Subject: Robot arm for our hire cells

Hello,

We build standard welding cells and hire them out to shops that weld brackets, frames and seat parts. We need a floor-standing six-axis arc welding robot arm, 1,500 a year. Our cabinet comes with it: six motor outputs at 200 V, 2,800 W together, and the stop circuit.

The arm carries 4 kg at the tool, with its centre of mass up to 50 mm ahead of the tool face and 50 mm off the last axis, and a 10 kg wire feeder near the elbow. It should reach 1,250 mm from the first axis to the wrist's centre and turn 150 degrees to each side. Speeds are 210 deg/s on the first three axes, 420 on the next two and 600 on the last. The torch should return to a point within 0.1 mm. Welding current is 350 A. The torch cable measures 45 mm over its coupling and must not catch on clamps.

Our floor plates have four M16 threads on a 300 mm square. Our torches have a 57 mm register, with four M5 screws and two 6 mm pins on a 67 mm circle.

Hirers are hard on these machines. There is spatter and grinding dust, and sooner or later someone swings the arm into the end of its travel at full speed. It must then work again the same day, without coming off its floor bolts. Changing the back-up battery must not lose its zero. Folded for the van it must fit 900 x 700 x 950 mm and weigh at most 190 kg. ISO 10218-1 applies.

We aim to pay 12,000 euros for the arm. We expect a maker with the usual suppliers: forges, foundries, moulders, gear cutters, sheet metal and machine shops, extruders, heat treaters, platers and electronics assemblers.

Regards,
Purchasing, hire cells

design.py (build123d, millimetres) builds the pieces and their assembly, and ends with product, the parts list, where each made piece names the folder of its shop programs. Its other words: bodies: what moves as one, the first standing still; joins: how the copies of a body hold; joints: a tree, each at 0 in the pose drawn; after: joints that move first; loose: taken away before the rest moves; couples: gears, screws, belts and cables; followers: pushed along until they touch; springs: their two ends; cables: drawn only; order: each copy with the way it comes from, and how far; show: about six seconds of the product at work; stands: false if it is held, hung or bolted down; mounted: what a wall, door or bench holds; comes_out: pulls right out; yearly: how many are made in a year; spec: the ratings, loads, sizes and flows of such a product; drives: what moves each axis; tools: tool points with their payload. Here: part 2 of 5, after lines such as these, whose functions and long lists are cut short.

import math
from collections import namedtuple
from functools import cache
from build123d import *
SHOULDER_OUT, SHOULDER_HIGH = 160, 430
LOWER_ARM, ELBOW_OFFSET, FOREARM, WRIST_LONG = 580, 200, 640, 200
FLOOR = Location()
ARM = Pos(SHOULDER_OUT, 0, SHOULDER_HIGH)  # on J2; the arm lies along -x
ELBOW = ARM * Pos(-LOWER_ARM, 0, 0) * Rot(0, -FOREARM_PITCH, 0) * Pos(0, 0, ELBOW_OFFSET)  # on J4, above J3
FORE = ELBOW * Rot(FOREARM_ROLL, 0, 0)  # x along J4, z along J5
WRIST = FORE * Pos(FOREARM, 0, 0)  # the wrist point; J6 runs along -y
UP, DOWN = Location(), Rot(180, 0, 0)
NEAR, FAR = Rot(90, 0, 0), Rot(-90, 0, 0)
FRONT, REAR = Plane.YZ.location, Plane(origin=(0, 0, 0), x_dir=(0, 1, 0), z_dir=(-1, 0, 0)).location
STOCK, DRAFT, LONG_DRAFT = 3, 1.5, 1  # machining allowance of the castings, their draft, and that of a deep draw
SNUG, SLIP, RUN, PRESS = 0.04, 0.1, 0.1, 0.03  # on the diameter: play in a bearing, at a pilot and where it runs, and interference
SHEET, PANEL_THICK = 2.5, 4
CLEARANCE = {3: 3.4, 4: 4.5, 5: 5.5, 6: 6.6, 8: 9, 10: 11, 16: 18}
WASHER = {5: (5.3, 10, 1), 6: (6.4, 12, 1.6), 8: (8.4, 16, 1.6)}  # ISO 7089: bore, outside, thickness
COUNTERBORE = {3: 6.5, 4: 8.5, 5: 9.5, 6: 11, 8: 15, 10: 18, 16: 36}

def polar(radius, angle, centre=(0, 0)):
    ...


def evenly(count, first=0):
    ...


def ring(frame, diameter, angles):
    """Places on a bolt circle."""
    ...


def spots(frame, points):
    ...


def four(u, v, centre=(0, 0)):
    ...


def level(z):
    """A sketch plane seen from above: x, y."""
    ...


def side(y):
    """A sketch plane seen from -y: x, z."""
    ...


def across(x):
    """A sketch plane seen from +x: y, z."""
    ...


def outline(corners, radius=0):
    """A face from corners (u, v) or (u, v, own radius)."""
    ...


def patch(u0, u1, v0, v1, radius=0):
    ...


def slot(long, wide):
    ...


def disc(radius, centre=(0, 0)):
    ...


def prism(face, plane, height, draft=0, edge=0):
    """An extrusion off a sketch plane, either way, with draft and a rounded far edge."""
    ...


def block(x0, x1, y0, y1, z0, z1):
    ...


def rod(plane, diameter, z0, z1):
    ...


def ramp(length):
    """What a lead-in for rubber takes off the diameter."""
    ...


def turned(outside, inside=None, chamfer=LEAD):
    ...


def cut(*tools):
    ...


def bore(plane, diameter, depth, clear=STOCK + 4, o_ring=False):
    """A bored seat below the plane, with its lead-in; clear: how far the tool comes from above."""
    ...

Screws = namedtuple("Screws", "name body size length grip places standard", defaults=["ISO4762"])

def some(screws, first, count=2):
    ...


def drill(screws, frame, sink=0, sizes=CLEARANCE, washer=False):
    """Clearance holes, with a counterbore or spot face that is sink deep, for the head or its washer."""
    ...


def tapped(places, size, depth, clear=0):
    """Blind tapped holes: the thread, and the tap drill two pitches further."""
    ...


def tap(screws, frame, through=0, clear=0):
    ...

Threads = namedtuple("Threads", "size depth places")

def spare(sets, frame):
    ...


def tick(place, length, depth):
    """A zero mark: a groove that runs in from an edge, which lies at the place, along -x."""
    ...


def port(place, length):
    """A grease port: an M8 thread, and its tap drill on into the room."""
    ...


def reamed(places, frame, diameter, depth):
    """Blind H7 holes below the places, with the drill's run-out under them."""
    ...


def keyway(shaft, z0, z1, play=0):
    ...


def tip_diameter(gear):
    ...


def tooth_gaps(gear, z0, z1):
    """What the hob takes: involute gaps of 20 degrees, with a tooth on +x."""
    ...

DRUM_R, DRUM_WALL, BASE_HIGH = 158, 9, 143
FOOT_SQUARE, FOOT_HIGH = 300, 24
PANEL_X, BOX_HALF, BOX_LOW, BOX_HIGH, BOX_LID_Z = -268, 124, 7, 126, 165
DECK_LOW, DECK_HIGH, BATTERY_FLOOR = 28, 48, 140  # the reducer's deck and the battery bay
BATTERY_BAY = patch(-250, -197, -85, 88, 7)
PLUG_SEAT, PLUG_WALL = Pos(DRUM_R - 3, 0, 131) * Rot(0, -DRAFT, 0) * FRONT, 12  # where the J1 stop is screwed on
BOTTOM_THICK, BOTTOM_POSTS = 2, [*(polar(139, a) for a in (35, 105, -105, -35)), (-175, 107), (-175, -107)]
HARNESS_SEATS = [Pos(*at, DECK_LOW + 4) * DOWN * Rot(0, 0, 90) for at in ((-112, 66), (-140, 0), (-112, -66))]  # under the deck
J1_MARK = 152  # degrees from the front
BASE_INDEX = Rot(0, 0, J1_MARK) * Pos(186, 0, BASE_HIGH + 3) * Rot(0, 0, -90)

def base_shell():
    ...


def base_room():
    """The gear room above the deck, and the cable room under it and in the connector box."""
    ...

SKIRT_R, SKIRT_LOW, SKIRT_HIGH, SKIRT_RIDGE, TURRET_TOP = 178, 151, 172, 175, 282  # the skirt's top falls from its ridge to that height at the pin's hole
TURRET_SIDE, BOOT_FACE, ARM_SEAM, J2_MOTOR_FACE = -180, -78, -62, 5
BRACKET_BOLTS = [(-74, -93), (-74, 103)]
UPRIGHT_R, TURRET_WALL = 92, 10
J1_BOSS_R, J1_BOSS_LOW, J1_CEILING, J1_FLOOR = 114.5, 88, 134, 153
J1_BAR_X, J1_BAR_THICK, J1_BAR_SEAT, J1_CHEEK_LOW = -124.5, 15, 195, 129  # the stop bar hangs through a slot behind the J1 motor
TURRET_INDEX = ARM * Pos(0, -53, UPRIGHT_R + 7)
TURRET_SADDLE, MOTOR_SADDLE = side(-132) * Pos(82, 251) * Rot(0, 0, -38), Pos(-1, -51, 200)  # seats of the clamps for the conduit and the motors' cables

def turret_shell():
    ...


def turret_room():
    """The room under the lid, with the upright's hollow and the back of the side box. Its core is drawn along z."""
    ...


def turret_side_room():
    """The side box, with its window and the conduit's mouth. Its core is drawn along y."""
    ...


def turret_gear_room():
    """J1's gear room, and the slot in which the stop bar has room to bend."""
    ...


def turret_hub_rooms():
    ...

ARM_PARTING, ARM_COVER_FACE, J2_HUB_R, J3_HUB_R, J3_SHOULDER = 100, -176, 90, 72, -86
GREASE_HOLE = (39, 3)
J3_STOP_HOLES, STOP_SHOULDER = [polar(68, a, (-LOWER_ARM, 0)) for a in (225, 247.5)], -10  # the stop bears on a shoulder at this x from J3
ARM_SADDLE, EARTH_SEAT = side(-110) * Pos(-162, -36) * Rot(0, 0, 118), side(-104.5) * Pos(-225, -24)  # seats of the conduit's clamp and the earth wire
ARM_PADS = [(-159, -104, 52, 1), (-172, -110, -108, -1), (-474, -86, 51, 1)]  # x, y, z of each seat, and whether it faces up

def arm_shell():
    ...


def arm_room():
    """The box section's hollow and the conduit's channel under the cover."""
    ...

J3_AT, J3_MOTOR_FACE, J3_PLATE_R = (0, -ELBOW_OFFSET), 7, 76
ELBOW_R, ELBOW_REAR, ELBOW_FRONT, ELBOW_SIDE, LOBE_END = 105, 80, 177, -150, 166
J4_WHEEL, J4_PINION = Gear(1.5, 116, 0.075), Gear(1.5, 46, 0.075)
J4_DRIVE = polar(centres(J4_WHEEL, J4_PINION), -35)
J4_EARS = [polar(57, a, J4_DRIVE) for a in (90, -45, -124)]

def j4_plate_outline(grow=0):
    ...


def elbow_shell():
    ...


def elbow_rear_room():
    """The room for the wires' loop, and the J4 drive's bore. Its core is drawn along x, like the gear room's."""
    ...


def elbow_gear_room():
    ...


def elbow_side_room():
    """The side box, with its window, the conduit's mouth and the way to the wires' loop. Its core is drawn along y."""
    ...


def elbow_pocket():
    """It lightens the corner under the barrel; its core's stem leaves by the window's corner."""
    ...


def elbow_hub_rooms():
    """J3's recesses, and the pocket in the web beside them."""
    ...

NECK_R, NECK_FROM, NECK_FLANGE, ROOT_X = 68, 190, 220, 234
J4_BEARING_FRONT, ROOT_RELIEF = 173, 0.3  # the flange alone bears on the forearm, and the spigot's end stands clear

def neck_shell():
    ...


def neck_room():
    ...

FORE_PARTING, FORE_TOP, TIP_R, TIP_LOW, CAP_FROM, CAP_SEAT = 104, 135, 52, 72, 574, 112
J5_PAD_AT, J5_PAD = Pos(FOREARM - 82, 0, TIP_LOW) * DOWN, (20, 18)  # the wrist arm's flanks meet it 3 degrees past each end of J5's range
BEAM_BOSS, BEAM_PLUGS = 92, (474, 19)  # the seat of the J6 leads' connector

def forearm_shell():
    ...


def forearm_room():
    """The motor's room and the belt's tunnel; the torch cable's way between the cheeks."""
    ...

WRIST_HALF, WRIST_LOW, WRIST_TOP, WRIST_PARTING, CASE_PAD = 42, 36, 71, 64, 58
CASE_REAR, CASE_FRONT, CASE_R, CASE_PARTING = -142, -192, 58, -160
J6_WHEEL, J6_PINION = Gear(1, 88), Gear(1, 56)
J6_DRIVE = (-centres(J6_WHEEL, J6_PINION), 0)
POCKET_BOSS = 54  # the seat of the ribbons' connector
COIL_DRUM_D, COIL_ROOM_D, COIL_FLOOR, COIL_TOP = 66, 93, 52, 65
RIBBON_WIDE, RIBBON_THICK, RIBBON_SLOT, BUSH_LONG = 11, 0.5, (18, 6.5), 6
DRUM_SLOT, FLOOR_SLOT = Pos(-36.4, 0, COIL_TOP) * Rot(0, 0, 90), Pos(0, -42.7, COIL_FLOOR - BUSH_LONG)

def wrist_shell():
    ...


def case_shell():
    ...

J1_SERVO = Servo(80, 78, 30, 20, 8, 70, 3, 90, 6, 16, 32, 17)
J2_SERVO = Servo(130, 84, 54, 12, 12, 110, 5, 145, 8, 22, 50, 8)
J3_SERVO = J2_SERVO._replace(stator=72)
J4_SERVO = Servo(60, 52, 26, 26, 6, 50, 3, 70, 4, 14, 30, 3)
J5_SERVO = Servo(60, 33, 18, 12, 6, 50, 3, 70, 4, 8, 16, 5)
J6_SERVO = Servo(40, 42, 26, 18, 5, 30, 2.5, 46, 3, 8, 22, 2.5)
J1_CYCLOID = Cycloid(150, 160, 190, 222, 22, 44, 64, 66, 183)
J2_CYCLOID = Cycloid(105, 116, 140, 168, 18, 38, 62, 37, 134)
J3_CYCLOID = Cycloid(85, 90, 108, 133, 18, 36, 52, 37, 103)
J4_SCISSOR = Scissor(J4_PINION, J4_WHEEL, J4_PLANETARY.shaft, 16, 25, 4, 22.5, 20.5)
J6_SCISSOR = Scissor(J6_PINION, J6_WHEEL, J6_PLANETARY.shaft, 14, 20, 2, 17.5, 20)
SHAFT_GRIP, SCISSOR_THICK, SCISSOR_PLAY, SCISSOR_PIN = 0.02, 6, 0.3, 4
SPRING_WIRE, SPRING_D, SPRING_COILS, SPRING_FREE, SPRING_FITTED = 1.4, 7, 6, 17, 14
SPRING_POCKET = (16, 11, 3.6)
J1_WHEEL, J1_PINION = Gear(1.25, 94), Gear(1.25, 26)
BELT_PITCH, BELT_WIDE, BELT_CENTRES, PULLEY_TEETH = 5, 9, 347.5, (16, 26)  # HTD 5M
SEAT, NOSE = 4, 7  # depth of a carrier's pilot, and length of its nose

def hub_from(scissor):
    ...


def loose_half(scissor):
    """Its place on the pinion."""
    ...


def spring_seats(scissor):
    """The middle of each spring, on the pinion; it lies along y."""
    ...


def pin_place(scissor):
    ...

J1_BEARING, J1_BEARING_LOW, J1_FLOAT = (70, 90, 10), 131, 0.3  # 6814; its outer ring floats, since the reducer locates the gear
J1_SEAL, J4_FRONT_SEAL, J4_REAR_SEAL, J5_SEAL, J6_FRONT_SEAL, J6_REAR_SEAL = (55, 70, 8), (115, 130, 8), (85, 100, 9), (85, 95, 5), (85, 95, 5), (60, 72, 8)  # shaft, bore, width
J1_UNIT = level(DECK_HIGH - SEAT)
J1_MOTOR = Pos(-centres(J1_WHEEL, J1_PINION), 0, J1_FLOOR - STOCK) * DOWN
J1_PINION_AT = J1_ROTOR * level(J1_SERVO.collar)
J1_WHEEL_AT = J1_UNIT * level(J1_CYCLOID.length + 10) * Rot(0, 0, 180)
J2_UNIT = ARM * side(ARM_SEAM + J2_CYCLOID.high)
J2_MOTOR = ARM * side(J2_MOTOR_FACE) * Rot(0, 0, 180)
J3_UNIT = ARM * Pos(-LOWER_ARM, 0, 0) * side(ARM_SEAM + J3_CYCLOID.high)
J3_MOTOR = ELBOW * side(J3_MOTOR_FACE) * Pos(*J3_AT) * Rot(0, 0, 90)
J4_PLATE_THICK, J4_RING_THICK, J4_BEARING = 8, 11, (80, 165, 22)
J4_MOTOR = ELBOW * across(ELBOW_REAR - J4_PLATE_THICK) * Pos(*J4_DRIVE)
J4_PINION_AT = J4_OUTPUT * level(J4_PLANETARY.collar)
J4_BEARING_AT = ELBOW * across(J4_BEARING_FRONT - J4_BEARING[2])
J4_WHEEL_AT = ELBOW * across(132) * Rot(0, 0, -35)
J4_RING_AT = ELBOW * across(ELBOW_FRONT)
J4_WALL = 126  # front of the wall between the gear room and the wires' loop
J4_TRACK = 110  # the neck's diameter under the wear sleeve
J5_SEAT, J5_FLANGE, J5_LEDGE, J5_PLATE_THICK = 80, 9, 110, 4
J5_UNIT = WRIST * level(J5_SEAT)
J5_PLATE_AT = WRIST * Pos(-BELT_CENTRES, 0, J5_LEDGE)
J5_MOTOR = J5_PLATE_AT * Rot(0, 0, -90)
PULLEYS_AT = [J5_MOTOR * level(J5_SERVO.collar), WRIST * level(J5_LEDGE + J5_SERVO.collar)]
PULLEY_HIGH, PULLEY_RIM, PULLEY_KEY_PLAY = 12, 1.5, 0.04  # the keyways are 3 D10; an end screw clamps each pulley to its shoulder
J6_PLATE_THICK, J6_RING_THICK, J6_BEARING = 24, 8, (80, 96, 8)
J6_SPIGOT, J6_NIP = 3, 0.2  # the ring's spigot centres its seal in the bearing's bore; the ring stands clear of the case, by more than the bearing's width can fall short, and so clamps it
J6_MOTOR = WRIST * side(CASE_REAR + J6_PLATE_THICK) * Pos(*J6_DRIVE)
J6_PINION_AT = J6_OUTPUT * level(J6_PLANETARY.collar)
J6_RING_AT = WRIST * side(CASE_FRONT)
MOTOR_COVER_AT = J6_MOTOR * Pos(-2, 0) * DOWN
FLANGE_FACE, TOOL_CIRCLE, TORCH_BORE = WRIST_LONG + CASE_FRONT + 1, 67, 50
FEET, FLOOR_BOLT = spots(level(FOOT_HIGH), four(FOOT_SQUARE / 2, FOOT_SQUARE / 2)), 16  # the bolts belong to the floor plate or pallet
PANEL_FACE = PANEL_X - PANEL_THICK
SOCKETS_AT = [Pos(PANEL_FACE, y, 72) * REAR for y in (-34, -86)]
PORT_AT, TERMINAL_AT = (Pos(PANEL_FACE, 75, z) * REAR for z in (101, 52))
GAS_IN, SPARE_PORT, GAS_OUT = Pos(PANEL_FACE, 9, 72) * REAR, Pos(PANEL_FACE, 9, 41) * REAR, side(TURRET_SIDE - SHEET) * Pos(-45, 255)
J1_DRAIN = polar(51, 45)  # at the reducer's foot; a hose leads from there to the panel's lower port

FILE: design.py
DRAIN_AT = Pos(*J1_DRAIN, DECK_LOW - STOCK) * DOWN * Rot(0, 0, -45)
BOTTOM_AT = level(BOX_LOW - BOTTOM_THICK)
BOARD_SIZE, BOARD_THICK, SPACER_HIGH = (40, 64), 1.6, 5
BOARD_AT = Pos(-223.5, -22, BATTERY_FLOOR + SPACER_HIGH)
BOARD_HOLES = four(16, 28)
BATTERY_AT = Pos(-223.5, 49, BATTERY_FLOOR)
BOOT_CENTRE, BOOT_LEAN, BOOT_RIM, BOOT_LONG, BOOT_NOSE = (-152, 239), 25, 2, 120, 16
BOOT_SEAT = side(BOOT_FACE) * Pos(*BOOT_CENTRE)
BOOT_AT = BOOT_SEAT * Rot(0, BOOT_LEAN, 0)
ARM_COVER_THICK, CLAMP_PLATE_THICK, CLAMP_HOLES, CLAMP_THICK, LEAD_D = 5, 3, 21, 1.5, 18
CLAMP_PLATES_AT = [ARM * side(ARM_COVER_FACE - ARM_COVER_THICK) * Pos(x, -36) * Rot(0, 0, 90) for x in (-170, -395)]
ELBOW_COVER_AT, ELBOW_COVER_RIM, ELBOW_COVER_HIGH = ELBOW * side(ELBOW_SIDE), 6, 19
ANGLE_THICK, ANGLE_WIDE, ANGLE_FOOT, ANGLE_LEG, ANGLE_CLAMP, ANGLE_HOLES = 5, 26, 48, 74, 44, [(-19, 0), (-38, 0)]
ANGLE_PLATE_AT = side(TURRET_SIDE - SHEET) * Pos(92, 252) * Rot(0, 0, -35)
ANGLES_AT = [ANGLE_PLATE_AT * level(CLAMP_PLATE_THICK), ELBOW_COVER_AT * Pos(104, -77, ELBOW_COVER_RIM) * Rot(0, 0, 150)]
ON_ANGLE = Pos(0, 0, ANGLE_CLAMP) * Rot(0, 90, 0)
CLAMPS_AT = [ANGLES_AT[0] * ON_ANGLE, *(p * level(CLAMP_PLATE_THICK) for p in CLAMP_PLATES_AT), ANGLES_AT[1] * ON_ANGLE, ELBOW_COVER_AT * Pos(97, 42, ELBOW_COVER_HIGH) * Rot(0, 0, 56)]
CLAMPS_AT += [*HARNESS_SEATS, MOTOR_SADDLE]  # of the harness at J1
CONDUIT_D, SADDLE_HOLES = 32, 25
SADDLES_AT = [TURRET_SADDLE, ARM * ARM_SADDLE, ELBOW * side(-112) * Pos(111, -48.6) * Rot(0, 0, -30)]
PAD_STUD = 10
PADS_AT = [ARM * Pos(x, y, z) * (UP if way > 0 else DOWN) for x, y, z, way in ARM_PADS] + [ELBOW * Pos(ELBOW_REAR + 3, -90, -124) * REAR]
PAD_SIZES = [(32, 26), (32, 17), (32, 21), (22, 20)]
STOP_THICK, STOP_HEEL = 16, 8
# J1's hard stop. A mild steel bar hangs from the turret, and a buffer on each flank meets the nose of a block in the drum, 1 degree past the range.
# The bar is the weak link. Stretched out at full speed the robot brings 440 J: the bar's root (2360 mm3) yields at 730 to 1200 N m, so that nothing takes over 18 kN,
# and it bends 32 degrees at most while J1 runs on by 18. It is seen and renewed from above, under the turret's lid.
J1_STOP_AT, J1_STOP_ANGLE = PLUG_SEAT * level(-PLUG_WALL) * FRONT.inverse() * Rot(0, 0, 180), 9
J1_STOP_FOOT, J1_STOP_NOSE = (8, 48, -24, 10), (25, 13, -6)  # thick, wide, from and to; reach, width of its tip, and top
J1_BAR_AT, J1_BAR_HEAD, J1_BAR_STEM, J1_BUFFER = across(J1_BAR_X - J1_BAR_THICK / 2) * Pos(0, J1_BAR_SEAT), (112, 24), (26, 16, 45, 90), (14, 18, 4)  # stem: root, tip, taper and length
J1_BUFFERS_AT = [J1_BAR_AT * Pos(way * J1_BAR_STEM[1] / 2, 10 - J1_BAR_STEM[3], J1_BAR_THICK / 2) * Rot(0, 90 * way, 0) for way in (1, -1)]
# J4's hard stop. A steel block on the J4 ring has a buffer on each flank, and the neck's lug meets one of them 3 degrees past the range.
# The flanks lean by the angle that is then left between lug and block, so that the lug lands flat.
J4_STOP_AT, J4_STOP_ANGLE = J4_RING_AT * level(J4_RING_THICK) * Rot(0, 0, -90), 22  # x points away from J4's line
J4_STOP_SIZE, J4_BUFFER = (95, 20, 13.6, 22), (18, 14, 13)  # the block: radius of its middle, depth, half width there, and thickness
J4_BUFFERS_AT = [J4_STOP_AT * Pos(J4_STOP_SIZE[0], way * J4_STOP_SIZE[2], 14) * Rot(0, 0, way * J4_STOP_ANGLE) * Rot(-90 * way, 0, 0) for way in (1, -1)]
# Zeroing. Each index plate's notch faces a mark on the next link: J5 (two plates), J1 and J3 as drawn, J2 with the arm upright. J4 has a notch in the neck's lid, and J6 a slot in its ring.
# A 6 mm pin also goes through J1 as drawn, and through J3 with the forearm square to the arm.
ELBOW_TOP = ELBOW * level(-106) * Rot(DRAFT, 0, 0)
INDEX_AT = [WRIST * side(-56) * Pos(0, 82), WRIST * Pos(0, -66, 67) * Rot(0, 0, 180), BASE_INDEX, TURRET_INDEX, ELBOW_TOP * Pos(9, -52)]
ZERO_PIN, J1_PIN, J3_PIN = 6, (-117, 114), (88, -15)  # J3: radius, and angle on the arm
J3_PIN_HOLE, J3_PIN_WALL = side(-ARM_PARTING - 1) * Pos(*polar(*J3_PIN, (-LOWER_ARM, 0))), 32
J6_MARK = -45
LIFTER_THICK, LIFTER_X, LIFTER_RADIUS, LIFTER_FOOT = 6, -52, 8, 44
LIFTER = [(-112, 270, 0), (126, 270, 0), (126, 330, 0), (132, 340, 0), (132, 563, 5), (72, 563, 3), (70, 555, 3), (-70, 557, 3), (-74, 567, 3), (-134, 567, 6), (-134, 517, 6), (-74, 517, 5), (-74, 312, 5), (-112, 312, 3)]
LIFTER_EYES, LIFTER_SPARE = [(-108, 542), (108, 539)], Pos(-22, -70, LIFTER_THICK)
PLUGS_AT = [ELBOW * Pos(124, -120, 102), ELBOW * Pos(43, -128, 27) * REAR]
FEEDER_SOCKET_AT = ELBOW * Pos(43, -128, -13) * REAR
CHANNEL_SEAT = ARM * side(1.5 - ARM_PARTING)  # a spot face in the floor of the arm's channel
# Grease ports: inlet and outlet. J1's grease goes in above the gears, beside two vents, and leaves at the reducer's foot; J5's reducer is packed for life, and J6's small room is packed as it is built and topped up by one port.
# Liquid gasket seals the faces and screws that close a grease room, and the lids and covers against dust
J1_GREASE_AT = spots(level(J1_FLOOR), [(35, -42), (34, 44), (-24, 60)])
J2_GREASE_AT = [ARM * side(-ARM_PARTING - 5) * Pos(*GREASE_HOLE), ARM * Pos(0, -7, UPRIGHT_R + 1)]
J3_GREASE_AT = [ELBOW * Pos(-72, -6, -178) * REAR, CHANNEL_SEAT * Pos(42 - LOWER_ARM, 0)]  # the outlet lies behind the conduit
J4_GREASE_AT = [ELBOW * Pos(170, -117, -22) * NEAR, ELBOW * across(LOBE_END - 1) * Pos(120, -73), ELBOW * Pos(137, 151, -60) * FAR]
J6_GREASE_AT = [WRIST * side(CASE_FRONT + 2) * Pos(-92, 0)]
J1_OUTLET_AT = [SPARE_PORT * level(9)]
GREASE_AT = J1_GREASE_AT + J2_GREASE_AT + J3_GREASE_AT + J4_GREASE_AT + J6_GREASE_AT + J1_OUTLET_AT
EARTH_AT = [Pos(-204, -70, BATTERY_FLOOR), ARM * EARTH_SEAT]  # on bare metal of the two castings that carry no motor
LID_GROMMET = (8, 54)
WIRE_HOLE = across(0) * Pos(0, 49)  # from the neck into the forearm
NOTCH_EDGE = -72  # of the rear cover, where the J3 and J4 cables leave
# the motors' and the signals' junctions stand apart. J3 and J4 have latched 16 A plugs, two rows of three at a pitch of 6.35; each other lead has a flat 3 A plug, which passes the J4 shaft and the forearm's holes.
JUNCTIONS_AT, JUNCTION_LONG, JUNCTION_HIGH = [ELBOW * side(-112) * Pos(131, 6), ELBOW * side(-112) * Pos(110, 65) * Rot(0, 0, 90)], (60, 36), (30, 26)
LEAD_PLUG, POWER_PLUG = (13, 5.5, 6), (14, 24, 10)  # along the junction, up from its seat, and out of it
POWER_PLUGS = [(-21, 15, POWER_PLUG), (-4, 15, POWER_PLUG), (11, 20, LEAD_PLUG), (22, 10, LEAD_PLUG)]
SIGNAL_PLUGS = [(v, high, LEAD_PLUG) for v in (11, -3) for high in (7, 14, 21)]
CONNECTORS_AT = [FORE * Pos(*BEAM_PLUGS, BEAM_BOSS), WRIST * Pos(-11, -92, POCKET_BOSS) * DOWN * Rot(0, 0, 90)]  # at the ends of the J6 ribbons
RIBBON_CLAMPS_AT = [WRIST * DRUM_SLOT, WRIST * FLOOR_SLOT]
LUG_AT = ELBOW * Location(Plane((60, -219, 66), x_dir=(0, 1, 0), z_dir=(-0.15, 0, 1))) * Rot(0, 0, 25)
BOX_SIDES = [Pos(0, way * (BOX_HALF + 1), BOX_LOW) * Rot(way * DRAFT, 0, 0) * (FAR if way > 0 else NEAR) for way in (1, -1)]
BASE_SPARES = [Threads(5, 5, [BOX_SIDES[1] * Pos(-239, 79)]), Threads(4, 6, [Pos(PANEL_X, 67, 153) * REAR])]
TURRET_SPARES = [Threads(6, 8, [Pos(121, 114, SKIRT_HIGH)])]
ELBOW_SPARES = [Threads(6, 10, [ELBOW * Pos(-63, y, -103 - abs(y) * math.tan(math.radians(DRAFT))) for y in (-48, -21, 30)]),
                Threads(5, 7, [ELBOW_TOP * Pos(39, -24), *spots(ELBOW * side(-59), [(-24, -115), (85, -153)]), ELBOW * side(-60) * Pos(-8, -288), ELBOW * side(-108) * Pos(96, -124), ELBOW * Pos(83, -79, -92) * REAR])]
RING_SPARES = [Threads(4, 5, [J4_RING_AT * Rot(0, 0, 188) * Pos(ELBOW_R, 0, J4_RING_THICK / 2) * Rot(0, 90, 0)])]
FOREARM_SPARES = [Threads(4, 6, [WRIST * Pos(x, 55.4, 81) * FAR for x in (-5, 5)])]
CASE_SPARES = [Threads(4, 5, [WRIST * Pos(WRIST_HALF - 0.7, -185.5, 45) * FRONT])]
WRIST_SPARES = [Threads(4, 6, [WRIST * Rot(0, 0, 15) * Pos(TIP_R - 0.4, 0, 48) * Rot(0, 90, 0)])]


# ---------------------------------------------------------------- screws and dowels
# Screws of the drives and joints are of class 12.9 and go in with thread locker; those that clamp the J2 and J3 reducers through aluminium stand on hardened washers.
# A screw that clamps less than its diameter stretches too little to stay tight, and is bought with a nylon patch on its thread (DIN 267-28); the shipping bracket's bolts are plain.
def motor_screws(name, body, frame, servo, length, plate=0):
    return Screws(name, body, servo.bolt, length, servo.flange + plate, ring(frame * level(-servo.flange) * DOWN, servo.circle, evenly(4, 45)))


def clamp_screws(name, body, clamps, length, packing=0):
    return Screws(name, body, 5, length, CLAMP_THICK + packing, [p for k in clamps for p in spots(CLAMPS_AT[k] * level(CLAMP_THICK), [(CLAMP_HOLES, 0), (-CLAMP_HOLES, 0)])])


PANEL_SCREWS = Screws("Panel screw", "base", 5, 10, PANEL_THICK, [Pos(PANEL_FACE, y, z) * REAR for y in (-110, 0, 110) for z in (16, 126)])
SOCKET_SCREWS = Screws("Socket screw", "base", 4, 8, 4, [p for s in SOCKETS_AT for p in spots(s * level(4), [(0, 41), (0, -41)])])
TERMINAL_SCREWS = Screws("Terminal screw", "base", 6, 16, 6 + PANEL_THICK, spots(TERMINAL_AT * level(6), [(-20, 0), (20, 0)]), "ISO4017")
INSULATOR_SCREWS = Screws("Insulator screw", "base", 4, 10, 6.8, spots(TERMINAL_AT * level(6.8), four(27, 23)))  # on bosses, so that the tips stay within the panel
BLANK_SCREWS = Screws("Blank screw", "base", 4, 5, 0, [Pos(PANEL_FACE, y, z) * REAR for y, z in ((25, 92), (25, 28), (-7, 28), (-60, 28))])  # they shut the holes of options
EARTH_BOLT = Screws("Earth bolt", "base", 6, 10, 0, [BOX_SIDES[0] * Pos(-208, -28)], "ISO4017")
BOTTOM_SCREWS = Screws("Bottom screw", "base", 5, 10, BOTTOM_THICK, [at * DOWN for at in spots(BOTTOM_AT, [*BOTTOM_POSTS, (-260, 60), (-260, -60)])], "ISO7380")
BASE_CLAMP_SCREWS, MOTOR_CLAMP_SCREWS = clamp_screws("Base clamp screw", "base", [5, 6, 7], 8), clamp_screws("Motor cable screw", "turret", [8], 8)
SADDLE_SCREWS = Screws("Conduit screw", "", 5, 8, CLAMP_THICK, [p for at in SADDLES_AT for p in spots(at * level(CLAMP_THICK), [(SADDLE_HOLES, 0), (-SADDLE_HOLES, 0)])])
BOX_LID_SCREWS = Screws("Box lid screw", "base", 5, 10, SHEET, spots(level(BOX_LID_Z + SHEET), four(32.5, 97, (-223.5, 0))))
BOARD_SCREWS = Screws("Board screw", "base", 3, 12, BOARD_THICK + SPACER_HIGH, spots(BOARD_AT * level(BOARD_THICK), BOARD_HOLES))
BATTERY_SCREWS = Screws("Battery screw", "base", 3, 8, 2, spots(BATTERY_AT * level(2), [(0, -31), (0, 31)]))
BASE_EARTH, ARM_EARTH = (Screws(f"{name} earth screw", body, 5, 8, 1, [at * level(1)]) for name, body, at in zip(("Base", "Arm"), ("base", "lower arm"), EARTH_AT))
DRUM_PLUGS = Screws("Drum plug", "base", 10, 20, PLUG_WALL, spots(PLUG_SEAT, [(-14, 0), (14, 0)]), "ISO7380")
J1_BAR_SCREWS = Screws("J1 bar screw", "turret", 8, 40, J1_BAR_HEAD[1], [Pos(J1_BAR_X, y, J1_BAR_SEAT + J1_BAR_HEAD[1]) for y in (48, -48)])
J1_CARRIER = Screws("J1 carrier screw", "base", 10, 35, DECK_HIGH - SEAT - DECK_LOW, ring(level(DECK_LOW) * DOWN, 118, evenly(8, 22.5)))
J1_CASE = Screws("J1 case screw", "turret", 8, 35, J1_CYCLOID.high - J1_CYCLOID.low, ring(J1_UNIT * level(J1_CYCLOID.low) * DOWN, 208, evenly(12, 15)))
J1_WHEEL_SCREWS = Screws("J1 gear screw", "J1 gear", 4, 12, 7, ring(J1_WHEEL_AT * level(7), 99, evenly(6)))  # outside the bearing, which is pressed on first
J1_MOTOR_SCREWS = motor_screws("J1 motor screw", "turret", J1_MOTOR, J1_SERVO, 16)
J1_END = Screws("J1 pinion screw", "J1 rotor", 5, 12, SHEET + 1, [J1_PINION_AT * level(16 + SHEET)])
TURRET_LID_SCREWS = Screws("Turret lid screw", "turret", 6, 10, SHEET, spots(level(TURRET_TOP + SHEET), [(-166, -61), (-166, 63), (26, 84), (-112, -68)]))
SIDE_COVER_SCREWS = Screws("Side cover screw", "turret", 6, 10, SHEET, spots(side(TURRET_SIDE - SHEET), [(-71, 272), (45, 290), (-71, 185), (127, 226)]))
BOOT_SCREWS = Screws("Boot screw", "turret", 6, 12, SHEET + BOOT_RIM, spots(BOOT_SEAT * level(SHEET + BOOT_RIM), four(20, 35)))
TURRET_ANGLE_SCREWS = Screws("Turret angle screw", "turret", 5, 16, ANGLE_THICK + CLAMP_PLATE_THICK + SHEET, spots(ANGLES_AT[0] * level(ANGLE_THICK), ANGLE_HOLES))
TURRET_CLAMP_SCREWS = clamp_screws("Turret clamp screw", "turret", [0], 8)
LIFTER_BOLTS = Screws("Bracket bolt", "", 10, 25, LIFTER_THICK + SHEET, spots(level(TURRET_TOP + SHEET + LIFTER_THICK), BRACKET_BOLTS), "ISO4017")
J2_CARRIER = Screws("J2 carrier screw", "turret", 8, 25, 14, ring(J2_UNIT * level(-14) * DOWN, 80, evenly(12, 15)))
J2_MOTOR_SCREWS = motor_screws("J2 motor screw", "turret", J2_MOTOR, J2_SERVO, 25)
J2_CASE = Screws("J2 case screw", "lower arm", 6, 45, 30 + WASHER[6][2], ring(ARM * side(ARM_SEAM - 30 - WASHER[6][2]), 154, [3 + 11.25 * k for k in (11, 10, 9, 8, 7, 5, 3, 1, -1, -3, -5, -7, -8, -9)]))
J2_END, J3_END = (Screws(f"{joint} input screw", f"{joint} rotor", 6, 30, 16, [motor * level(J2_SERVO.reach + 16)]) for joint, motor in (("J2", J2_MOTOR), ("J3", J3_MOTOR)))
ARM_COVER_SCREWS = Screws("Arm cover screw", "lower arm", 6, 12, ARM_COVER_THICK, spots(ARM * side(ARM_COVER_FACE - ARM_COVER_THICK), [(-424, 8), (-338, 8), (-152, 8), (-440, -83), (-338, -83), (-130, -82)]))
ARM_CLAMP_SCREWS = clamp_screws("Arm clamp screw", "lower arm", [1, 2], 10, CLAMP_PLATE_THICK)
STOP_SCREWS = Screws("J3 stop screw", "lower arm", 6, 25, STOP_THICK - 6, spots(ARM * side(J3_SHOULDER - STOP_THICK + 6), J3_STOP_HOLES))
J3_CASE = Screws("J3 case screw", "lower arm", 5, 30, J3_CYCLOID.high - J3_CYCLOID.low, ring(J3_UNIT * level(J3_CYCLOID.low) * DOWN, 122, evenly(16, 11.25)))
J3_CARRIER = Screws("J3 carrier screw", "elbow", 8, 30, 14 + WASHER[8][2], ring(J3_UNIT * level(-14 - WASHER[8][2]) * DOWN, 67, evenly(10, 18)))
J3_MOTOR_SCREWS = motor_screws("J3 motor screw", "elbow", J3_MOTOR, J3_SERVO, 25)
J4_RING_SCREWS = Screws("J4 ring screw", "elbow", 5, 20, J4_RING_THICK, ring(J4_RING_AT * level(J4_RING_THICK), 196, evenly(8, 30)))
J4_STOP_SCREWS = Screws("J4 stop screw", "elbow", 6, 45, J4_STOP_SIZE[3] + J4_RING_THICK, ring(J4_RING_AT * level(J4_RING_THICK + J4_STOP_SIZE[3]), 196, (265, 275)))  # through the ring, into the elbow
J4_OUTER = Screws("J4 bearing screw", "elbow", 5, 30, J4_BEARING[2], ring(J4_BEARING_AT * DOWN, 148, evenly(10)))
J4_INNER = Screws("J4 gear screw", "forearm", 5, 45, J4_BEARING_FRONT - 137.5, ring(J4_WHEEL_AT * level(5.5) * DOWN, 97, evenly(10)))
J4_PLATE_SCREWS = Screws("J4 plate screw", "elbow", 5, 16, J4_PLATE_THICK, [ELBOW * Pos(ELBOW_REAR - J4_PLATE_THICK, *at) * REAR for at in J4_EARS])
J4_MOTOR_SCREWS = motor_screws("J4 motor screw", "elbow", J4_MOTOR, J4_SERVO, 25, J4_PLATE_THICK + 3)
J4_END = Screws("J4 pinion screw", "J4 pinion", 5, 12, SHEET + 1, [J4_PINION_AT * level(J4_SCISSOR.long + SHEET)])
REAR_COVER_SCREWS = Screws("Rear cover screw", "elbow", 6, 12, SHEET, [ELBOW * Pos(ELBOW_REAR - SHEET, *polar(97, a)) * REAR for a in (6, 64, 122, 208)])
ELBOW_COVER_SCREWS = Screws("Elbow cover screw", "elbow", 6, 12, ELBOW_COVER_RIM, spots(ELBOW_COVER_AT * level(ELBOW_COVER_RIM), [(150, 86), (61, 86), (61, -40), (151, -102)]))
ELBOW_ANGLE_SCREWS = Screws("Elbow angle screw", "elbow", 5, 10, ANGLE_THICK, spots(ANGLES_AT[1] * level(ANGLE_THICK), ANGLE_HOLES))
ELBOW_CLAMP_SCREWS = clamp_screws("Elbow clamp screw", "elbow", [3, 4], 8)
JUNCTION_SCREWS = Screws("Junction screw", "elbow", 4, 10, 3, [p for at, long in zip(JUNCTIONS_AT, JUNCTION_LONG) for p in spots(at * level(3), [(0, -long / 2 - 5), (0, long / 2 + 5)])])
FEEDER_SCREWS = Screws("Feeder socket screw", "elbow", 3, 8, 3, ring(FEEDER_SOCKET_AT * level(3), 24, evenly(3, -90)))
ROOT_SCREWS = Screws("Root screw", "forearm", 6, 25, ROOT_X - NECK_FLANGE, [FORE * Pos(NECK_FLANGE, way * y, z) * REAR for way in (1, -1) for y, z in ((59, 61), (61, 47), (54, -52))])
NECK_LID_SCREWS = Screws("Neck lid screw", "forearm", 4, 8, SHEET, spots(FORE * level(NECK_R + SHEET), four(7, 32, (205, 0))))
MOTOR_LID_SCREWS = Screws("Motor lid screw", "forearm", 5, 10, SHEET, spots(FORE * level(FORE_TOP + SHEET), [(245, -61), (245, 61), (356, 60), (356, -38)]))
BELT_LID_SCREWS = Screws("Belt lid screw", "forearm", 5, 10, SHEET, spots(FORE * level(FORE_TOP + SHEET), four(46, 25, (474, 17))))
CAP_SCREWS = Screws("Cap screw", "forearm", 4, 10, 3, spots(FORE * level(CAP_SEAT + 3), [(584, -37), (584, 37), (FOREARM + 46, 0)]))
INDEX_SCREWS = Screws("Index screw", "", 4, 8, SHEET, [p for at in INDEX_AT for p in spots(at * level(SHEET), [(-5, 0), (5, 0)])])
J5_PAD_SCREW = Screws("J5 pad screw", "forearm", 8, 30, J5_PAD[1], [FORE * J5_PAD_AT * level(J5_PAD[1])], "ISO7380")
CONNECTOR_SCREWS = Screws("Connector screw", "", 3, 8, 2, [p for at in CONNECTORS_AT for p in spots(at * level(2), [(-8, 0), (8, 0)])])
COIL_DRUM_SCREWS = Screws("Coil drum screw", "forearm", 3, 10, 3.5, ring(WRIST * level(TIP_LOW - 3.5) * DOWN, 74, evenly(4, 45)))
J5_PLATE_SCREWS = Screws("J5 plate screw", "forearm", 4, 10, J5_PLATE_THICK, spots(J5_PLATE_AT * level(J5_PLATE_THICK), four(20, 41)))
J5_MOTOR_SCREWS = motor_screws("J5 motor screw", "forearm", J5_MOTOR, J5_SERVO, 10)
J5_CASE = Screws("J5 case screw", "forearm", 4, 16, J5_FLANGE, ring(J5_UNIT * level(J5_FLANGE), 71, evenly(8, 22.5)))
MOTOR_PULLEY_END, WRIST_PULLEY_END = (Screws(f"{name} pulley screw", body, 3, 8, PULLEY_RIM + 1, [at * level(PULLEY_HIGH + PULLEY_RIM)]) for name, body, at in zip(("Motor", "Wrist"), ("J5 rotor", "J5 input"), PULLEYS_AT))
J5_OUTPUT = Screws("J5 output screw", "wrist", 5, 20, 11, ring(WRIST * level(42) * DOWN, 28, evenly(6)))
WIRE_LID_SCREWS = Screws("Wire lid screw", "wrist", 3, 6, PULLEY_RIM, [WRIST * Pos(x, y, WRIST_LOW - PULLEY_RIM) * DOWN for x, y in four(34, 40, (0, -92))], "ISO7380")
CASE_SCREWS = Screws("Gear case screw", "wrist", 5, 16, 7, spots(WRIST * level(CASE_PAD + 7), four(31, 8, (0, -173))))
J6_RING_SCREWS = Screws("J6 ring screw", "wrist", 3, 10, 4.5 + J6_NIP, ring(J6_RING_AT * level(4.5), 107, evenly(12)))
J6_PLATE_SCREWS = Screws("J6 plate screw", "wrist", 4, 25, J6_PLATE_THICK - 5, spots(J6_MOTOR * level(5) * DOWN, four(13, 32.5)))
MOTOR_COVER_SCREWS = Screws("Motor cover screw", "wrist", 4, 10, 3, spots(MOTOR_COVER_AT * level(3), four(25, 31)))
J6_MOTOR_SCREWS = motor_screws("J6 motor screw", "wrist", J6_MOTOR, J6_SERVO, 16, 6)
J6_END = Screws("J6 pinion screw", "J6 pinion", 4, 12, SHEET + 1, [J6_PINION_AT * level(J6_SCISSOR.long + SHEET)])
FLANGE_SCREWS = Screws("Flange screw", "flange", 3, 18, 9.5 + J6_SPIGOT, ring(J6_RING_AT * level(5.5), TOOL_CIRCLE, [a + b for a in evenly(4) for b in (16, 30, 60, 74)]))
SCREWS = [value for value in list(globals().values()) if isinstance(value, Screws)]

# Dowels stand on a joint face, half in each piece. The small ones are ISO 2338.
# The large ones, each beside a spigot, and the gear case's second are diamond pins: relieved along their x, which points to the other locator, they only stop the turning.
DOWEL, SMALL_DOWEL = (6, 16), (4, 10)
DIAMOND_LAND, DIAMOND_GRIP, DIAMOND_PLAY = 0.3, 0.015, 0.02  # the land's width in diameters, the shank's interference (p6) and the head's play (f7)
DOWELS_AT = [J1_UNIT * Rot(0, 0, 90) * Pos(59, 0), J2_UNIT * Pos(40, 0), J3_UNIT * Pos(33.5, 0), FORE * across(ROOT_X) * Rot(0, 0, -90) * Pos(54, 0), ARM * side(ARM_SEAM) * Pos(-77, 0) * DOWN]
J4_PIVOT, J6_PIVOT = ELBOW * Pos(ELBOW_REAR, *polar(46, 235, J4_DRIVE)) * REAR, WRIST * side(CASE_REAR) * Pos(J6_DRIVE[0], 35) * DOWN  # square to the line of centres
CASE_PINS_AT = spots(WRIST * level(CASE_PAD), [(-31, -152), (31, -152)])
SMALL_DOWELS_AT = [CASE_PINS_AT[0], WRIST * Pos(*polar(19, 30), 53), J6_PIVOT, J4_PIVOT * level(-1)]


def dowel_holes(places, frame, dowel, over=False):
    """Holes under the joint face, or in the piece that lies over it."""
    reamed([p * DOWN for p in places] if over else places, frame, dowel[0], dowel[1] / 2 + 0.5)

# ---------------------------------------------------------------- castings, machined
def make_base():
    with BuildPart() as p:
        add(base_shell())
        cut(base_room())
        cut(block(-300, 200, -200, 200, -10, 0), block(-300, PANEL_X, -140, 140, 0, 180))  # sole and panel face
        cut(rod(FLOOR, 2 * DRUM_R + 20, BASE_HIGH, 160), block(-280, -175, -115, 115, BOX_LID_Z, 180))
        cut(prism(BATTERY_BAY, level(BATTERY_FLOOR), 10))
        cut(rod(FLOOR, 180, DECK_HIGH, DECK_HIGH + 8))
        bore(level(DECK_HIGH), J1_CYCLOID.nose, SEAT)
        drill(J1_CARRIER, FLOOR, sink=STOCK + 1)
        dowel_holes(DOWELS_AT[:1], FLOOR, DOWEL)
        cut(*(rod(at, CLEARANCE[FLOOR_BOLT], -FOOT_HIGH, 0) for at in FEET), *(rod(at, COUNTERBORE[FLOOR_BOLT], 0, 6) for at in FEET))
        for screws in (PANEL_SCREWS, BOX_LID_SCREWS, BOARD_SCREWS, BATTERY_SCREWS, BASE_EARTH, BOTTOM_SCREWS, BASE_CLAMP_SCREWS, some(INDEX_SCREWS, 4)):
            tap(screws, FLOOR)
        tap(EARTH_BOLT, FLOOR, through=12)
        drill(DRUM_PLUGS, FLOOR)
        cut(rod(DRAIN_AT, 8, -DECK_HIGH + DECK_LOW - STOCK, 0))
        reamed([Pos(*J1_PIN, BOX_HIGH)], FLOOR, ZERO_PIN, 6)
        spare(BASE_SPARES, FLOOR)
    return p.part


def make_turret():
    with BuildPart() as p:
        add(turret_shell())
        for room in (turret_room(), turret_side_room(), *turret_gear_room(), *turret_hub_rooms()):
            cut(room)
        cut(rod(FLOOR, 244, J1_BOSS_LOW - 8, J1_BOSS_LOW))
        bore(level(J1_BOSS_LOW) * DOWN, J1_CYCLOID.body, J1_CYCLOID.length - J1_CYCLOID.high + 3, o_ring=True)
        shoulder = J1_BEARING_LOW + J1_BEARING[2] + J1_FLOAT
        bore(level(J1_CEILING) * DOWN, J1_BEARING[1], shoulder - J1_CEILING, 1)
        cut(rod(FLOOR, 85, shoulder, J1_CEILING + 8))  # clear of the inner ring
        bore(level(J1_CEILING + 8) * DOWN, *J1_SEAL[1:], 1)
        tap(J1_CASE, FLOOR)
        cut(*(rod(at, 8, J1_CEILING - J1_FLOOR, 0) for at in J1_GREASE_AT))
        cut(prism(patch(-42, 42, -42, 42, 10.5), J1_MOTOR, -8))
        bore(J1_MOTOR * DOWN, J1_SERVO.pilot, 4, 1)
        cut(rod(J1_MOTOR, 42, 0, 36))
        tap(J1_MOTOR_SCREWS, FLOOR)
        cut(rod(J2_UNIT, 2 * UPRIGHT_R + 4, J2_CYCLOID.high - 1, J2_CYCLOID.high + 6))
        bore(J2_UNIT * level(J2_CYCLOID.high - 1), J2_CYCLOID.flange + 6, J2_CYCLOID.high - 1 - SEAT)
        bore(J2_UNIT * level(SEAT), J2_CYCLOID.nose, SEAT, 1)
        cut(prism(patch(-67, 67, -68, 104, 11), ARM * side(J2_MOTOR_FACE), -6))
        bore(J2_MOTOR * DOWN, J2_SERVO.pilot, 6)
        cut(rod(J2_MOTOR, 104, 0, 15))
        drill(J2_CARRIER, FLOOR)
        dowel_holes(DOWELS_AT[1:2], FLOOR, DOWEL)
        cut(block(-90, 160, TURRET_SIDE - 8, TURRET_SIDE, 170, 310))
        cut(block(SHOULDER_OUT - 56, SHOULDER_OUT + 56, -32, 8, SHOULDER_HIGH + UPRIGHT_R + 1, 540), prism(patch(-19, 19, -10, 25), TURRET_INDEX, 8))
        cut(block(J1_BAR_X - 12, J1_BAR_X + 12, -58, 58, J1_BAR_SEAT, J1_BAR_SEAT + 5))
        tick(level(SKIRT_LOW) * Rot(0, 0, J1_MARK) * Pos(SKIRT_R, 0) * DOWN, 4, 4)  # J1's zero mark
        for screws in (J1_BAR_SCREWS, J2_MOTOR_SCREWS, TURRET_LID_SCREWS, SIDE_COVER_SCREWS, LIFTER_BOLTS, MOTOR_CLAMP_SCREWS, some(SADDLE_SCREWS, 0), some(INDEX_SCREWS, 6)):
            tap(screws, FLOOR)
        tapped([at * level(-BOOT_SCREWS.grip) for at in BOOT_SCREWS.places], BOOT_SCREWS.size, 13)
        cut(rod(Pos(*J1_PIN), ZERO_PIN, SKIRT_LOW, SKIRT_RIDGE))
        spare(TURRET_SPARES, FLOOR)
        tapped(spots(ARM * side(-58), [(-35, 94), (36, 94)]), 5, 8)  # seats of the optional J2 stops
        tapped(spots(level(280), [(-14, 138), (10, 138)]), 6, 8, 1)
        port(J2_GREASE_AT[1], 43)
    return p.part


def make_lower_arm():
    with BuildPart() as p:
        add(arm_shell())
        cut(arm_room())
        cut(block(-680, 100, ARM_SEAM, 0, -120, 120), block(-680, 100, -200, ARM_COVER_FACE, -120, 120))
        for frame, unit in ((J2_UNIT, J2_CYCLOID), (J3_UNIT, J3_CYCLOID)):
            bore(ARM.inverse() * frame * level(unit.high) * DOWN, unit.body, unit.length - unit.high + 2, o_ring=True)
        drill(J2_CASE, ARM, sink=70, washer=True)
        dowel_holes(DOWELS_AT[4:], ARM, DOWEL)
        tap(J3_CASE, ARM)
        step = (patch(-LOWER_ARM - 100, STOP_SHOULDER - LOWER_ARM, -100, 100) - disc(57, (-LOWER_ARM, 0))).faces()[0]
        cut(prism(step.fillet_2d(11, [v for v in step.vertices() if abs(v.Y) < 60 and v.X > STOP_SHOULDER - LOWER_ARM - 1]), side(J3_SHOULDER), 20))
        tap(STOP_SCREWS, ARM)
        tap(ARM_COVER_SCREWS, ARM)
        tap(some(SADDLE_SCREWS, 2), ARM)
        cut(rod(J3_PIN_HOLE, ZERO_PIN, -J3_PIN_WALL, 0))
        tick(side(ARM_SEAM) * DOWN * Rot(0, 0, 180) * Pos(J2_HUB_R - 1, 0), 3.5, 3)
        tick(side(ARM_SEAM) * Pos(-LOWER_ARM, J3_HUB_R - 1) * DOWN * Rot(0, 0, -90), 3.5, 3)
        inlet, outlet, earth = (ARM.inverse() * at for at in (J2_GREASE_AT[0], J3_GREASE_AT[1], EARTH_AT[1]))
        cut(*(prism(patch(-12, 12, -9, 9, 8.5), seat, 8) for seat in (outlet, earth)))
        port(inlet, 18)
        port(outlet, 21)
        tap(ARM_EARTH, ARM)
        for seat in (ARM.inverse() * at for at in PADS_AT[:3]):
            cut(prism(patch(-24, 24, -24, 24, 11), seat, 12))
            tapped([seat], 6, PAD_STUD + 1.6)
    return p.part


def make_elbow():
    j3 = ELBOW.inverse() * J3_UNIT
    with BuildPart() as p:
        add(elbow_shell())
        for room in (elbow_rear_room(), elbow_gear_room(), elbow_side_room(), *elbow_pocket(), *elbow_hub_rooms()):
            cut(room)
        cut(block(ELBOW_FRONT, 190, -130, 130, -140, 130))
        bore(across(ELBOW_FRONT), 182, ELBOW_FRONT - J4_WALL)
        bore(across(J4_WALL), *J4_REAR_SEAL[1:], 1)
        cut(prism(j4_plate_outline(1), across(ELBOW_REAR), -8))
        bore(Pos(ELBOW_REAR, *J4_DRIVE) * REAR, 80, 76)
        cut(rod(j3, 2 * J3_PLATE_R + 6, J3_CYCLOID.high - 1, J3_CYCLOID.high + 6))
        bore(j3 * level(J3_CYCLOID.high - 1), J3_CYCLOID.flange + 5, J3_CYCLOID.high - 1 - SEAT)
        bore(j3 * level(SEAT), J3_CYCLOID.nose, SEAT, 1)
        cut(prism(patch(-72, 72, -272, -132, 11), side(J3_MOTOR_FACE), -6))
        bore(ELBOW.inverse() * J3_MOTOR * DOWN, J3_SERVO.pilot, 6)
        cut(rod(ELBOW.inverse() * J3_MOTOR, 84, 0, 19))
        drill(J3_CARRIER, ELBOW)
        dowel_holes(DOWELS_AT[2:3], ELBOW, DOWEL)
        cut(block(30, 175, ELBOW_SIDE - 8, ELBOW_SIDE, -120, 110), block(110, 162, -50, 32, 110, 120))
        for screws in (J3_MOTOR_SCREWS, J4_RING_SCREWS, J4_STOP_SCREWS, J4_PLATE_SCREWS, REAR_COVER_SCREWS, ELBOW_COVER_SCREWS, JUNCTION_SCREWS, some(SADDLE_SCREWS, 4), some(INDEX_SCREWS, 8)):
            tap(screws, ELBOW)
        reamed([J4_PIVOT], ELBOW, SMALL_DOWEL[0], 6.5)
        reamed([side(-60) * Pos(*polar(J3_PIN[0], J3_PIN[1] - 90, J3_AT))], FLOOR, ZERO_PIN, 8)
        spare(ELBOW_SPARES, ELBOW)
        for at in (ELBOW.inverse() * at for at in PLUGS_AT):
            cut(rod(at, 32, 0, 8), rod(at, 22, -20, 0))
        socket, pad = (ELBOW.inverse() * at for at in (FEEDER_SOCKET_AT, PADS_AT[3]))
        cut(rod(socket, 32, 0, 8), rod(socket, 13, -14, 0), rod(pad, 24, 0, 8))
        tap(FEEDER_SCREWS, ELBOW, through=9)
        tapped([pad], 6, PAD_STUD + 1.6)
        for at, length in zip((J3_GREASE_AT[0], *J4_GREASE_AT), (40, 31, 10, 15)):
            cut(rod(ELBOW.inverse() * at, 15, 0, 6))
            port(ELBOW.inverse() * at, length)
        tapped(spots(level(110), [(136, -28), (136, 12)]) + [Pos(-92, y, -214) * REAR for y in (-14, -40)], 6, 8)  # seats of the feeder's bracket
    return p.part


def make_neck():
    axis = across(0)
    with BuildPart() as p:
        add(neck_shell())
        cut(neck_room())
        front = [(J4_BEARING[0] - SNUG, J4_BEARING_FRONT - 6, J4_BEARING_FRONT), (J4_TRACK + 3 * PRESS, J4_BEARING_FRONT, NECK_FROM), (240, NECK_FROM, ROOT_X), (80 - SLIP, ROOT_X, ROOT_X + 4)]
        add(turned(front, chamfer=0).moved(axis), mode=Mode.INTERSECT)
        bore(across(ROOT_X + 4), 72, 3)
        cut(rod(axis, 60, 220, ROOT_X + 4))
        cut(rod(WIRE_HOLE, 17, 208, ROOT_X + 1))  # the wrist's wires
        cut(prism(patch(170, NECK_FLANGE - 0.5, -60, 60), level(NECK_R), 10))
        tap(J4_INNER, FORE)
        tap(NECK_LID_SCREWS, FORE)
        drill(ROOT_SCREWS, FORE)
        dowel_holes(DOWELS_AT[3:4], FORE, DOWEL)
    return p.part


def make_forearm():
    tip = Pos(FOREARM, 0, 0)
    with BuildPart() as p:
        add(forearm_shell())
        cut(forearm_room())
        cut(block(200, ROOT_X, -90, 90, -90, 150), block(200, 700, -90, 90, FORE_TOP, 150), block(CAP_FROM, 700, -90, 90, CAP_SEAT, 150))
        cut(rod(tip, 2 * TIP_R + 6, TIP_LOW - 8, TIP_LOW), rod(J5_PAD_AT, 30, 0, 8))
        bore(Pos(ROOT_X, 0, 0) * REAR, 80, 4 + ROOT_RELIEF)
        cut(rod(WIRE_HOLE, 17, ROOT_X - 1, 250))
        cut(prism(patch(-43, 43, -50, 50, 8.5), FORE.inverse() * J5_PLATE_AT, 40))
        cut(rod(tip, 82, J5_SEAT, CAP_SEAT))
        bore(tip * level(J5_SEAT), 63, J5_SEAT - TIP_LOW + 1, 1)
        for screws in (J5_CASE, COIL_DRUM_SCREWS):
            tap(screws, FORE, through=J5_SEAT - TIP_LOW)
        cut(block(FOREARM - 24, FOREARM + 24, -64, -56, 66, 89))
        for screws in (ROOT_SCREWS, MOTOR_LID_SCREWS, BELT_LID_SCREWS, CAP_SCREWS, J5_PLATE_SCREWS, J5_PAD_SCREW, some(INDEX_SCREWS, 0), some(CONNECTOR_SCREWS, 0)):
            tap(screws, FORE)
        spare(FOREARM_SPARES, FORE)
        cut(*(rod(at, 4, -8, 0) for at in spots(level(FORE_TOP), [(566, 0), (566, 22)])))  # threads for an optional cable guide
        dowel_holes(DOWELS_AT[3:4], FORE, DOWEL, over=True)
    return p.part


def make_wrist_arm():
    with BuildPart() as p:
        add(wrist_shell())
        cut(block(-60, 60, -60, 60, WRIST_TOP, 80), block(-60, 60, -200, CASE_REAR + 1, 30, CASE_PAD))
        bore(level(WRIST_TOP), *J5_SEAL[1:])
        cut(turned([(COIL_ROOM_D, COIL_FLOOR, WRIST_TOP)], [(56, COIL_FLOOR, 56), (0, 56, WRIST_TOP)], 0), prism(slot(*RIBBON_SLOT), FLOOR_SLOT, BUSH_LONG))
        bore(level(56), 48, 3, 1)
        drill(J5_OUTPUT, WRIST, sink=8, washer=True)
        cut(prism(patch(-17, 17, -9, 9, 6.5), WRIST.inverse() * INDEX_AT[1], 8))
        drill(CASE_SCREWS, WRIST, sink=8)
        dowel_holes(CASE_PINS_AT, WRIST, SMALL_DOWEL, over=True)
        dowel_holes(SMALL_DOWELS_AT[1:2], WRIST, SMALL_DOWEL)
        for screws in (WIRE_LID_SCREWS, some(INDEX_SCREWS, 2), some(CONNECTOR_SCREWS, 2)):
            tap(screws, WRIST)
        spare(WRIST_SPARES, WRIST)
    return p.part


def make_gear_case():
    with BuildPart() as p:
        add(case_shell())
        cut(block(-120, 70, -200, CASE_FRONT + J6_NIP, -70, 70), block(-120, 70, CASE_REAR, -130, -70, 70), block(-60, 60, -200, -130, CASE_PAD, 70))
        bore(side(CASE_FRONT + J6_NIP), J6_BEARING[1], J6_SPIGOT + J6_BEARING[2] - J6_NIP)
        cut(rod(side(0), 92, 156, -CASE_FRONT), rod(side(0), 64, 140, 160))
        bore(side(CASE_REAR) * DOWN, *J6_REAR_SEAL[1:])
        bore(side(CASE_REAR) * Pos(*J6_DRIVE) * DOWN, 60, 37)
        cut(rod(side(CASE_REAR) * Pos(*J6_DRIVE), 15, 37, 40))  # room for the pinion's screw
        for screws in (CASE_SCREWS, J6_RING_SCREWS, J6_PLATE_SCREWS):
            tap(screws, WRIST)
        dowel_holes([*CASE_PINS_AT, J6_PIVOT], WRIST, SMALL_DOWEL)
        spare(CASE_SPARES, WRIST)
        plug = WRIST.inverse() * J6_GREASE_AT[0]
        cut(rod(plug, 15, 0, 6), rod(plug, 8, -14, 0))
    return p.part


ELBOW_COVER = [(52, 96), (161, 96), (161, -112), (137, -112), (52, -61)]
ELBOW_COVER_CROWN = [(64, 79), (146, 77), (148, -56), (130, -70), (66, -26)]
ELBOW_COVER_HOLLOW = [(69, 74), (141, 72), (143, -53), (129, -63), (71, -23)]


@cache
def elbow_cover_shell():
    with BuildPart() as p:
        add(prism(outline(ELBOW_COVER, 9), level(-2), ELBOW_COVER_RIM + 2, 3, 2))
        add(prism(outline(ELBOW_COVER_CROWN, 16), level(ELBOW_COVER_RIM - 1), ELBOW_COVER_HIGH - ELBOW_COVER_RIM + 1, 20, 5))
    return p.part


def elbow_cover_room():
    return prism(outline(ELBOW_COVER_HOLLOW, 13), level(-2), ELBOW_COVER_HIGH - 4, 12, 3)


def make_elbow_cover():
    with BuildPart() as p:
        add(elbow_cover_shell())
        cut(elbow_cover_room(), block(40, 170, -120, 110, -5, 0))
        drill(ELBOW_COVER_SCREWS, ELBOW_COVER_AT)
        tap(ELBOW_ANGLE_SCREWS, ELBOW_COVER_AT, through=ELBOW_COVER_RIM)
        tap(some(ELBOW_CLAMP_SCREWS, 2), ELBOW_COVER_AT, through=9)
    return p.part


# ---------------------------------------------------------------- turned pieces: steps (diameter, from, to) outside and inside
CABLE_TUBE = [(J1_CYCLOID.bore + 3 * PRESS, 0, 14), (J1_SEAL[0], 14, 112)], [(49, 0, 112)]
J1_WHEEL_STEPS = [(tip_diameter(J1_WHEEL), 0, 12), (75, 12, 13), (70.02, 13, 22)], [(62, 0, 22)]
J1_PINION_STEPS = [(tip_diameter(J1_PINION), 0, 16)], [(J1_SERVO.shaft, 0, 16)]
J4_RING_STEPS = [(176, -17, -4), (182 - SLIP, -4, 0), (2 * ELBOW_R, 0, J4_RING_THICK)], [(J4_BEARING[1], -17, -4), (124, -4, 3), (J4_FRONT_SEAL[1], 3, J4_RING_THICK)]  # the grease passes round its smallest step
J4_WHEEL_STEPS = [(J4_REAR_SEAL[0], -16, 0), (tip_diameter(J4_WHEEL), 0, 12), (110, 12, 19), (J4_BEARING[0] - SNUG / 2, 19, 25)], [(74, -16, 25)]
WEAR_SLEEVE, SLEEVE_LEAD = ([(J4_FRONT_SEAL[0], NECK_FROM - 13, NECK_FROM)], [(J4_TRACK, NECK_FROM - 13, NECK_FROM)]), 0.8  # the front seal's hard, ground track on the neck
LINER = [(60 - SLIP, ELBOW_REAR + 6, ROOT_X + 1), (72 - RUN, ROOT_X + 1, ROOT_X + 4)], [(54, ELBOW_REAR + 6, ROOT_X + 4)]
J6_WHEEL_STEPS = [(J6_REAR_SEAL[0], -18, 0), (tip_diameter(J6_WHEEL), 0, 12), (84, 12, 20), (J6_BEARING[0] - SNUG / 2, 20, 24)], [(TORCH_BORE, -18, 24)]
J6_RING_STEPS = [(J6_BEARING[1] - SLIP, -J6_SPIGOT, 0), (2 * CASE_R + 1, 0, J6_RING_THICK)], [(91, -J6_SPIGOT, 3), (J6_FRONT_SEAL[1], 3, J6_RING_THICK)]
# Its spigot stops 0.4 short of the gear's, so that the two clamp the bearing. The seal's track is hardened and ground, with a lead-in at each end.
FLANGE_TRACK = [(J6_FRONT_SEAL[0] - ramp(2), -J6_SPIGOT), (J6_FRONT_SEAL[0], 2 - J6_SPIGOT, FLANGE_FACE - 1.5), (J6_FRONT_SEAL[0] - ramp(1.5), FLANGE_FACE)]
FLANGE_STEPS = [(J6_BEARING[0] - SNUG / 2, -J6_SPIGOT - 3.6, -J6_SPIGOT), *FLANGE_TRACK], [(TORCH_BORE, -J6_SPIGOT - 3.6, FLANGE_FACE - 4.5), (57, FLANGE_FACE - 4.5, FLANGE_FACE)]
# The drum of the J6 ribbons' coil, on the J5 reducer's case; its flange is the J5 seal's track
COIL_DRUM = [(COIL_DRUM_D, COIL_FLOOR + 0.5, COIL_TOP), (J5_SEAL[0] - ramp(1.5), COIL_TOP), (J5_SEAL[0], COIL_TOP + 1.5, TIP_LOW)], [(63, COIL_FLOOR + 0.5, TIP_LOW)]
GROOVE_D, GROOVE_DEEP = 3.2, 2.2


def pulley_diameter(teeth):
    return teeth * BELT_PITCH / math.pi - 1.14


def pulley_steps(teeth):
    return [(round(pulley_diameter(teeth)) + 6, 0, 2), (pulley_diameter(teeth), 2, PULLEY_HIGH)], [(J5_SERVO.shaft, 0, PULLEY_HIGH)]


def make_cable_tube():
    with BuildPart() as p:
        add(turned(*CABLE_TUBE))
    return p.part

def make_j1_pinion():
    shaft, _, wide = J1_PINION_STEPS[1][0]
    with BuildPart() as p:
        add(turned(*J1_PINION_STEPS))
        cut(tooth_gaps(J1_PINION, 0, wide), keyway(shaft, 0, wide))
    return p.part


def pinion_steps(scissor):
    return [(tip_diameter(scissor.gear), 0, hub_from(scissor)), (scissor.hub - SNUG, hub_from(scissor), scissor.long)], [(scissor.shaft, 0, scissor.long)]


def scissor_steps(scissor):
    return [(tip_diameter(scissor.gear), 0, SCISSOR_THICK)], [(scissor.hub, 0, SCISSOR_THICK)]


def spring_pocket(way):
    """In the pinion (-1) or the loose half (1). The spring bears on one end of each, between the cutter's radii."""
    long, wide, deep = SPRING_POCKET
    seat = way * SPRING_FITTED / 2
    return prism(patch(-wide / 2, wide / 2, *sorted((seat, seat - way * long)), 2.05), level(max(way, 0) * SCISSOR_PLAY / 2), way * deep)


def pinion(scissor):
    with BuildPart() as p:
        add(turned(*pinion_steps(scissor)))
        cut(*(spring_pocket(-1).moved(seat) for seat in spring_seats(scissor)), rod(pin_place(scissor), SCISSOR_PIN, 0, scissor.long))
        cut(tooth_gaps(scissor.gear, 0, hub_from(scissor)), keyway(scissor.shaft, 0, scissor.long))
    return p.part


def scissor_half(scissor):
    with BuildPart() as p:
        add(turned(*scissor_steps(scissor)))
        cut(*(spring_pocket(1).moved(loose_half(scissor).inverse() * seat) for seat in spring_seats(scissor)), rod(pin_place(scissor), SCISSOR_PIN, 0, SCISSOR_THICK))
        cut(tooth_gaps(scissor.gear, 0, SCISSOR_THICK))
    return p.part


def make_j4_pinion():
    return pinion(J4_SCISSOR)


def make_j6_pinion():
    return pinion(J6_SCISSOR)


def make_j4_scissor():
    return scissor_half(J4_SCISSOR)


def make_j6_scissor():
    return scissor_half(J6_SCISSOR)
